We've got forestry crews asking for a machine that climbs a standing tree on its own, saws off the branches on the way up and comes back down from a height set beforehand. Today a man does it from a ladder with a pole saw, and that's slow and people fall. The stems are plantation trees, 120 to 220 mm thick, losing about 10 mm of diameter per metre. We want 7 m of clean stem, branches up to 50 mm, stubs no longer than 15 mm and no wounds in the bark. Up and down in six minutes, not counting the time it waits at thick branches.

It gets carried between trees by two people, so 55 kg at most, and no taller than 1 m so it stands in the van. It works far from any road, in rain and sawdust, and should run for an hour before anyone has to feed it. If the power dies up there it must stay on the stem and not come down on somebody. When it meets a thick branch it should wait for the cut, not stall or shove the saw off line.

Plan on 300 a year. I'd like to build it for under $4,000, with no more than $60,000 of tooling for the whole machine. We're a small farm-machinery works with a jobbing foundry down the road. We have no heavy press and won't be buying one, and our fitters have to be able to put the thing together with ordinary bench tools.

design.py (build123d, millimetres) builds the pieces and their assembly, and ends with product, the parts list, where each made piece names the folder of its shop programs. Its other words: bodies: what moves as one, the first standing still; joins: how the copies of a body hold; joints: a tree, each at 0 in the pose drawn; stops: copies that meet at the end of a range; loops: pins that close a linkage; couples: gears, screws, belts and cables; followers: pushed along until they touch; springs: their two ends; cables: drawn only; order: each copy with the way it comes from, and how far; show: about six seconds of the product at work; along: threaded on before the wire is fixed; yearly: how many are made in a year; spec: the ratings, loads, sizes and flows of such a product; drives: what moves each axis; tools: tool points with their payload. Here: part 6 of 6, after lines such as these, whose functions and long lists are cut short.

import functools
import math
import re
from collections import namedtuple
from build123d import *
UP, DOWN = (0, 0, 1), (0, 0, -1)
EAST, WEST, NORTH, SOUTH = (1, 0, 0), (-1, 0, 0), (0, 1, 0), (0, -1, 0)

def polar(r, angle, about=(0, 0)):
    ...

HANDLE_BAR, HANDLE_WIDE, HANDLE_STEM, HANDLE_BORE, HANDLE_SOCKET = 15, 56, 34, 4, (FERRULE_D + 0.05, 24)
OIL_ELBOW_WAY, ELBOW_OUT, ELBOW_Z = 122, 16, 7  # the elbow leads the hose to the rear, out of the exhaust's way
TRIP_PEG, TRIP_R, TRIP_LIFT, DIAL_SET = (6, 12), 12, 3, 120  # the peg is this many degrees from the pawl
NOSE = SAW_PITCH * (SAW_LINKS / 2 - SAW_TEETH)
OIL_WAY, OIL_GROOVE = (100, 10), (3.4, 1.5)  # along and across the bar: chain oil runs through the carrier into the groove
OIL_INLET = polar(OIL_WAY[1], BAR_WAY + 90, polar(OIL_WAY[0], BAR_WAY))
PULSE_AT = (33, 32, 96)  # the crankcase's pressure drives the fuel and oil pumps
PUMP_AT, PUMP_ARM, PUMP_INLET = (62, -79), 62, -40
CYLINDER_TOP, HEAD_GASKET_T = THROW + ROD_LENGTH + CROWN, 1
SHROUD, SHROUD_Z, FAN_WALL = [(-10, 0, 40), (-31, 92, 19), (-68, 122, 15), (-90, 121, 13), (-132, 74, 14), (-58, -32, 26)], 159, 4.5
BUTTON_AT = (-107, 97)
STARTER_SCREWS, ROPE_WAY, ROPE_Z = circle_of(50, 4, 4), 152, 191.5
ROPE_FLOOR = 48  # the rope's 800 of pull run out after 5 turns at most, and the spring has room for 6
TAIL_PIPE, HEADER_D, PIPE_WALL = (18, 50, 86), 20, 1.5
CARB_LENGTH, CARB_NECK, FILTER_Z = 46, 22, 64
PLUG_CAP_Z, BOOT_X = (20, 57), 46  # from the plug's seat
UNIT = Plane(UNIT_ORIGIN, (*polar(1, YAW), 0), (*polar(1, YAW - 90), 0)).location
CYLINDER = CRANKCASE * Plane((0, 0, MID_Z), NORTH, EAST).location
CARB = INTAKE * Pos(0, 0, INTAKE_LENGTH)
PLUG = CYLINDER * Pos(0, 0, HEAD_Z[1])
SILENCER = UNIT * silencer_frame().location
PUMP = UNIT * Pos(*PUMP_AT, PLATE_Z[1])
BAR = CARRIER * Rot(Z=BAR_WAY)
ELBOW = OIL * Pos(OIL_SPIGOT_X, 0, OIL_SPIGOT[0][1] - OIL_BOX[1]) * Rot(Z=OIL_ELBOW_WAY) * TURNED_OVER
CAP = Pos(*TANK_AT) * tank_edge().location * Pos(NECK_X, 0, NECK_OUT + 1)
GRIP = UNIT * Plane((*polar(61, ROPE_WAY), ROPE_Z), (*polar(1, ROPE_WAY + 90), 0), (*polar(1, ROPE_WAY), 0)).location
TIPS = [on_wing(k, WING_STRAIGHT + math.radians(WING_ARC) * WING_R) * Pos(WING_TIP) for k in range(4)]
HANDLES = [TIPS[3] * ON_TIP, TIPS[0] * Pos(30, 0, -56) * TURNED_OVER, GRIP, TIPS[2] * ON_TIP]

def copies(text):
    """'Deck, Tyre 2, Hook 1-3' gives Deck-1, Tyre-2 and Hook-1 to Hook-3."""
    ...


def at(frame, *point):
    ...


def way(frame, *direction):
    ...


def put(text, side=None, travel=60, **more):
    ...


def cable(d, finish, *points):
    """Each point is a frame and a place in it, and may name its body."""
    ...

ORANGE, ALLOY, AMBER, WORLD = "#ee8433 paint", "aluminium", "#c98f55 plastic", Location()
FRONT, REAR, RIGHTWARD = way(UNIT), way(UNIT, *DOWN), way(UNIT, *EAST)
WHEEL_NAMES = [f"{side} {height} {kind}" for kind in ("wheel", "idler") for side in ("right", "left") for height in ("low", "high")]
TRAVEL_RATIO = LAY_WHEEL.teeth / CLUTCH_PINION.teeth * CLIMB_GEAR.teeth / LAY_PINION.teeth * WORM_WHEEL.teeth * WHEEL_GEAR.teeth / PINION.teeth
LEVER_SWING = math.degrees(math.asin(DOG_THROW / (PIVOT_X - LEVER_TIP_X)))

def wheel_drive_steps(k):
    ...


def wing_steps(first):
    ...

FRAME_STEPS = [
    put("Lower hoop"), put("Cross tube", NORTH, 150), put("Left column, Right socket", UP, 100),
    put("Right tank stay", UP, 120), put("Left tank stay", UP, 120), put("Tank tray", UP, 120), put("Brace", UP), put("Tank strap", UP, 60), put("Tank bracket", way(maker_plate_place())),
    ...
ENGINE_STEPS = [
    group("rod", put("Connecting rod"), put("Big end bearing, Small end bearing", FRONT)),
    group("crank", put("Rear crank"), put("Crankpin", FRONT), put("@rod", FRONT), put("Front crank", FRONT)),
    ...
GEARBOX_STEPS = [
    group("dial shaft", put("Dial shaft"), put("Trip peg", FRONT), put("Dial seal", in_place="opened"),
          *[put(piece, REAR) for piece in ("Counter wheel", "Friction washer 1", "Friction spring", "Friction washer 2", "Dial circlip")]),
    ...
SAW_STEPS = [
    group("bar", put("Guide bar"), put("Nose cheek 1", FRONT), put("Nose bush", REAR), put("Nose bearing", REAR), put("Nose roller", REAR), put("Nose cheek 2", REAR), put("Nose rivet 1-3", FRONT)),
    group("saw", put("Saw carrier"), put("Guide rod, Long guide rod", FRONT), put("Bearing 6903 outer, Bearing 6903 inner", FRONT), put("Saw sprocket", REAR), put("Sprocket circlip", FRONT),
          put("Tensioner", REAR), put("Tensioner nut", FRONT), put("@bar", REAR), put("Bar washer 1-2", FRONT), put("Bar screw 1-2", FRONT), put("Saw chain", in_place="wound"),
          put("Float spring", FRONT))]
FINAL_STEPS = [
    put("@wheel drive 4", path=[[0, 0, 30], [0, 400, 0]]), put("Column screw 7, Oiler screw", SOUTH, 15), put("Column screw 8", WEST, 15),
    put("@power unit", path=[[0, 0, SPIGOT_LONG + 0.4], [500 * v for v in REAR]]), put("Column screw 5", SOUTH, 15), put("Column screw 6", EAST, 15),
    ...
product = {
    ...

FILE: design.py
    # The only supply is the magneto. Its coil gives 12 kV at under 0.1 A through the plug lead, and the spark returns through the castings.
    # The trigger's 300 V, 3 A lead runs to the stop button, which earths it and so stops engine, wheels and saw.
    "cables": [
        cable(5, "black rubber", (CYLINDER, 19, 33, -54), (CYLINDER, 36, 33, -42), (CYLINDER, 50, 32, -26), (CYLINDER, 57, 31, 5), (CYLINDER, 53, 30, 70), (CYLINDER, 48, 30, 116), (CYLINDER, 46.5, 22, 133),
              (CYLINDER, 56, 9, 152), (CYLINDER, 78, 2, 196), (CYLINDER, 70, 0, 213), (PLUG, BOOT_X, 0, PLUG_CAP_Z[1])),
        cable(2, "black plastic", (CYLINDER, 10, 31, -36), (CYLINDER, 40, 34, -20), (CYLINDER, 50, 34, 30), (CYLINDER, 46, 38, 74), (CYLINDER, 40, 46, 100), (CYLINDER, 20, 46.5, 136),
              (UNIT, *BUTTON_AT, SHROUD_Z - 10)),
        cable(6, AMBER, (CAP, -20, 0, 25), (WORLD, -140, -216, 333), (WORLD, -175, -208, 359), (WORLD, -164, -200, 393), (WORLD, -125, -188, 399), (WORLD, -88, -166, 387), (CARB, -44, -8, 34), (CARB, -31, -8, 34)),
        cable(6, AMBER, (CARB, -31, -8, 10), (CARB, -44, -10, 14), (UNIT, -80, -56, 124), (UNIT, -70, -72, 152), (UNIT, -40, -72, 180), (UNIT, 0, -85, 177), (UNIT, 28, -90, 152), (PUMP, -18, 0, 16)),
        cable(6, "black rubber", (CYLINDER, 48, -8, PULSE_AT[0]), (CYLINDER, 60, -8, 34), (CYLINDER, 72, -8, 40), (CARB, -31, 8, 10)),
        cable(6, "black rubber", (CAP, 0, 0, 11), (CAP, 0, 0, -24), (WORLD, -84, -158, 250), (WORLD, -64, -156, 191)),
        cable(5, "black rubber", (CAP, 9, 15.7, 25), (WORLD, -73, -200, 359), (WORLD, -66, -186, 375)),
        cable(5, "black rubber", (ELBOW, ELBOW_OUT, 0, ELBOW_Z), (ELBOW, ELBOW_OUT + 14, 0, ELBOW_Z + 3), (UNIT, 44, 130, 101), (UNIT, 44, 100, 97), (UNIT, 56, 56, 98),
              (UNIT, 78, 12, 100), (UNIT, 80, -46, 98), (UNIT, 82, -80, 98), (UNIT, 89, -99, 113), (PUMP, *polar(29, PUMP_INLET), 2), (PUMP, *polar(16, PUMP_INLET), 8)),
        cable(4, "black rubber", (PUMP, *polar(45, PUMP_ARM), 19), (UNIT, 83, -39, 128), (UNIT, 80, -34, 110), (UNIT, 70, -16, 92), (UNIT, 64, 30, 84), (UNIT, 46, 52, 80),
              (UNIT, 22, 76, 78), (UNIT, 4, 96, 74), (UNIT, *OIL_INLET, 60), (UNIT, *OIL_INLET, 40), (BAR, *OIL_WAY, 8, "saw float")),
        cable(3, "white cord", (UNIT, *polar(ROPE_FLOOR / 2 + 2, ROPE_WAY + 20), ROPE_Z), (UNIT, *polar(36, ROPE_WAY), ROPE_Z), (GRIP, 0, 0, 0, "starter grip"), (GRIP, 0, 0, HANDLE_STEM + 8, "starter grip")),
        cable(3, "black cord", (TIPS[0], 30, 0, -1.5, "right wing"), (HANDLES[1], 0, 0, 0, "hook grip"), (HANDLES[1], 0, 0, HANDLE_STEM + 8, "hook grip")),
    ],

    "order": [*FRAME_STEPS, *[step for k in range(1, 5) for step in wheel_drive_steps(k)], *ENGINE_STEPS, *GEARBOX_STEPS, *SAW_STEPS, *FINAL_STEPS, *wing_steps(1), *wing_steps(3),
              put("T handle 2", DOWN, 10), put("T handle 3", FRONT)],
    "drives": [{"joint": "crank", "by": copies("Cylinder, Rear crank"), "rated": 4.2, "peak": 5, "speed": 27000}],
    "tools": [{"on": "Guide bar-1", "at": at(BAR, NOSE - 100, 0, 0), "payload_kg": 0}],
    "show": [{"move": {"right wing": 102}, "seconds": 1}, {"move": {"left wing": 59}, "seconds": 0.8},
             *[{"move": {"crank": -turn * TRAVEL_RATIO, "saw float": lift, **dict.fromkeys(WHEEL_NAMES[4:], turn)}, "seconds": 1.8, "steady": True}
               for turn, lift in ((31, 22), (62, 13))],
             {"move": {"dial": -DIAL_SET}, "seconds": 0.8}, {"move": {"selector": -LEVER_SWING}, "seconds": 0.3}],
    # Off the stem its four low tyres are its only feet: with both wings wide open it stands on slopes of 7 degrees at most
    "spec": {"size": [None, None, 900], "grams": 47000,
             "loads": [{"on": "Guide bar-1", "newtons": 460, "way": way(BAR, *NORTH), "at": at(BAR, NOSE - 100, 0, 0)}],  # all that the slip clutch lets the wheels push
             "flows": [{"of": "air", "bar": 0.3, "in": at(CARB, 0, 0, FILTER_Z - 4), "out": at(CYLINDER, 14, 12, 70), "open": {"crank": 0}, "shut": {"crank": 180}, "bore": 8},
                       {"of": "exhaust gas", "bar": 0.5, "in": at(CYLINDER, 0, 0, CYLINDER_TOP + 3), "out": at(SILENCER, 0, 0, TAIL_PIPE[2] - 4),
                        "open": {"crank": 180}, "shut": {"crank": 0}, "bore": 8}]},
}
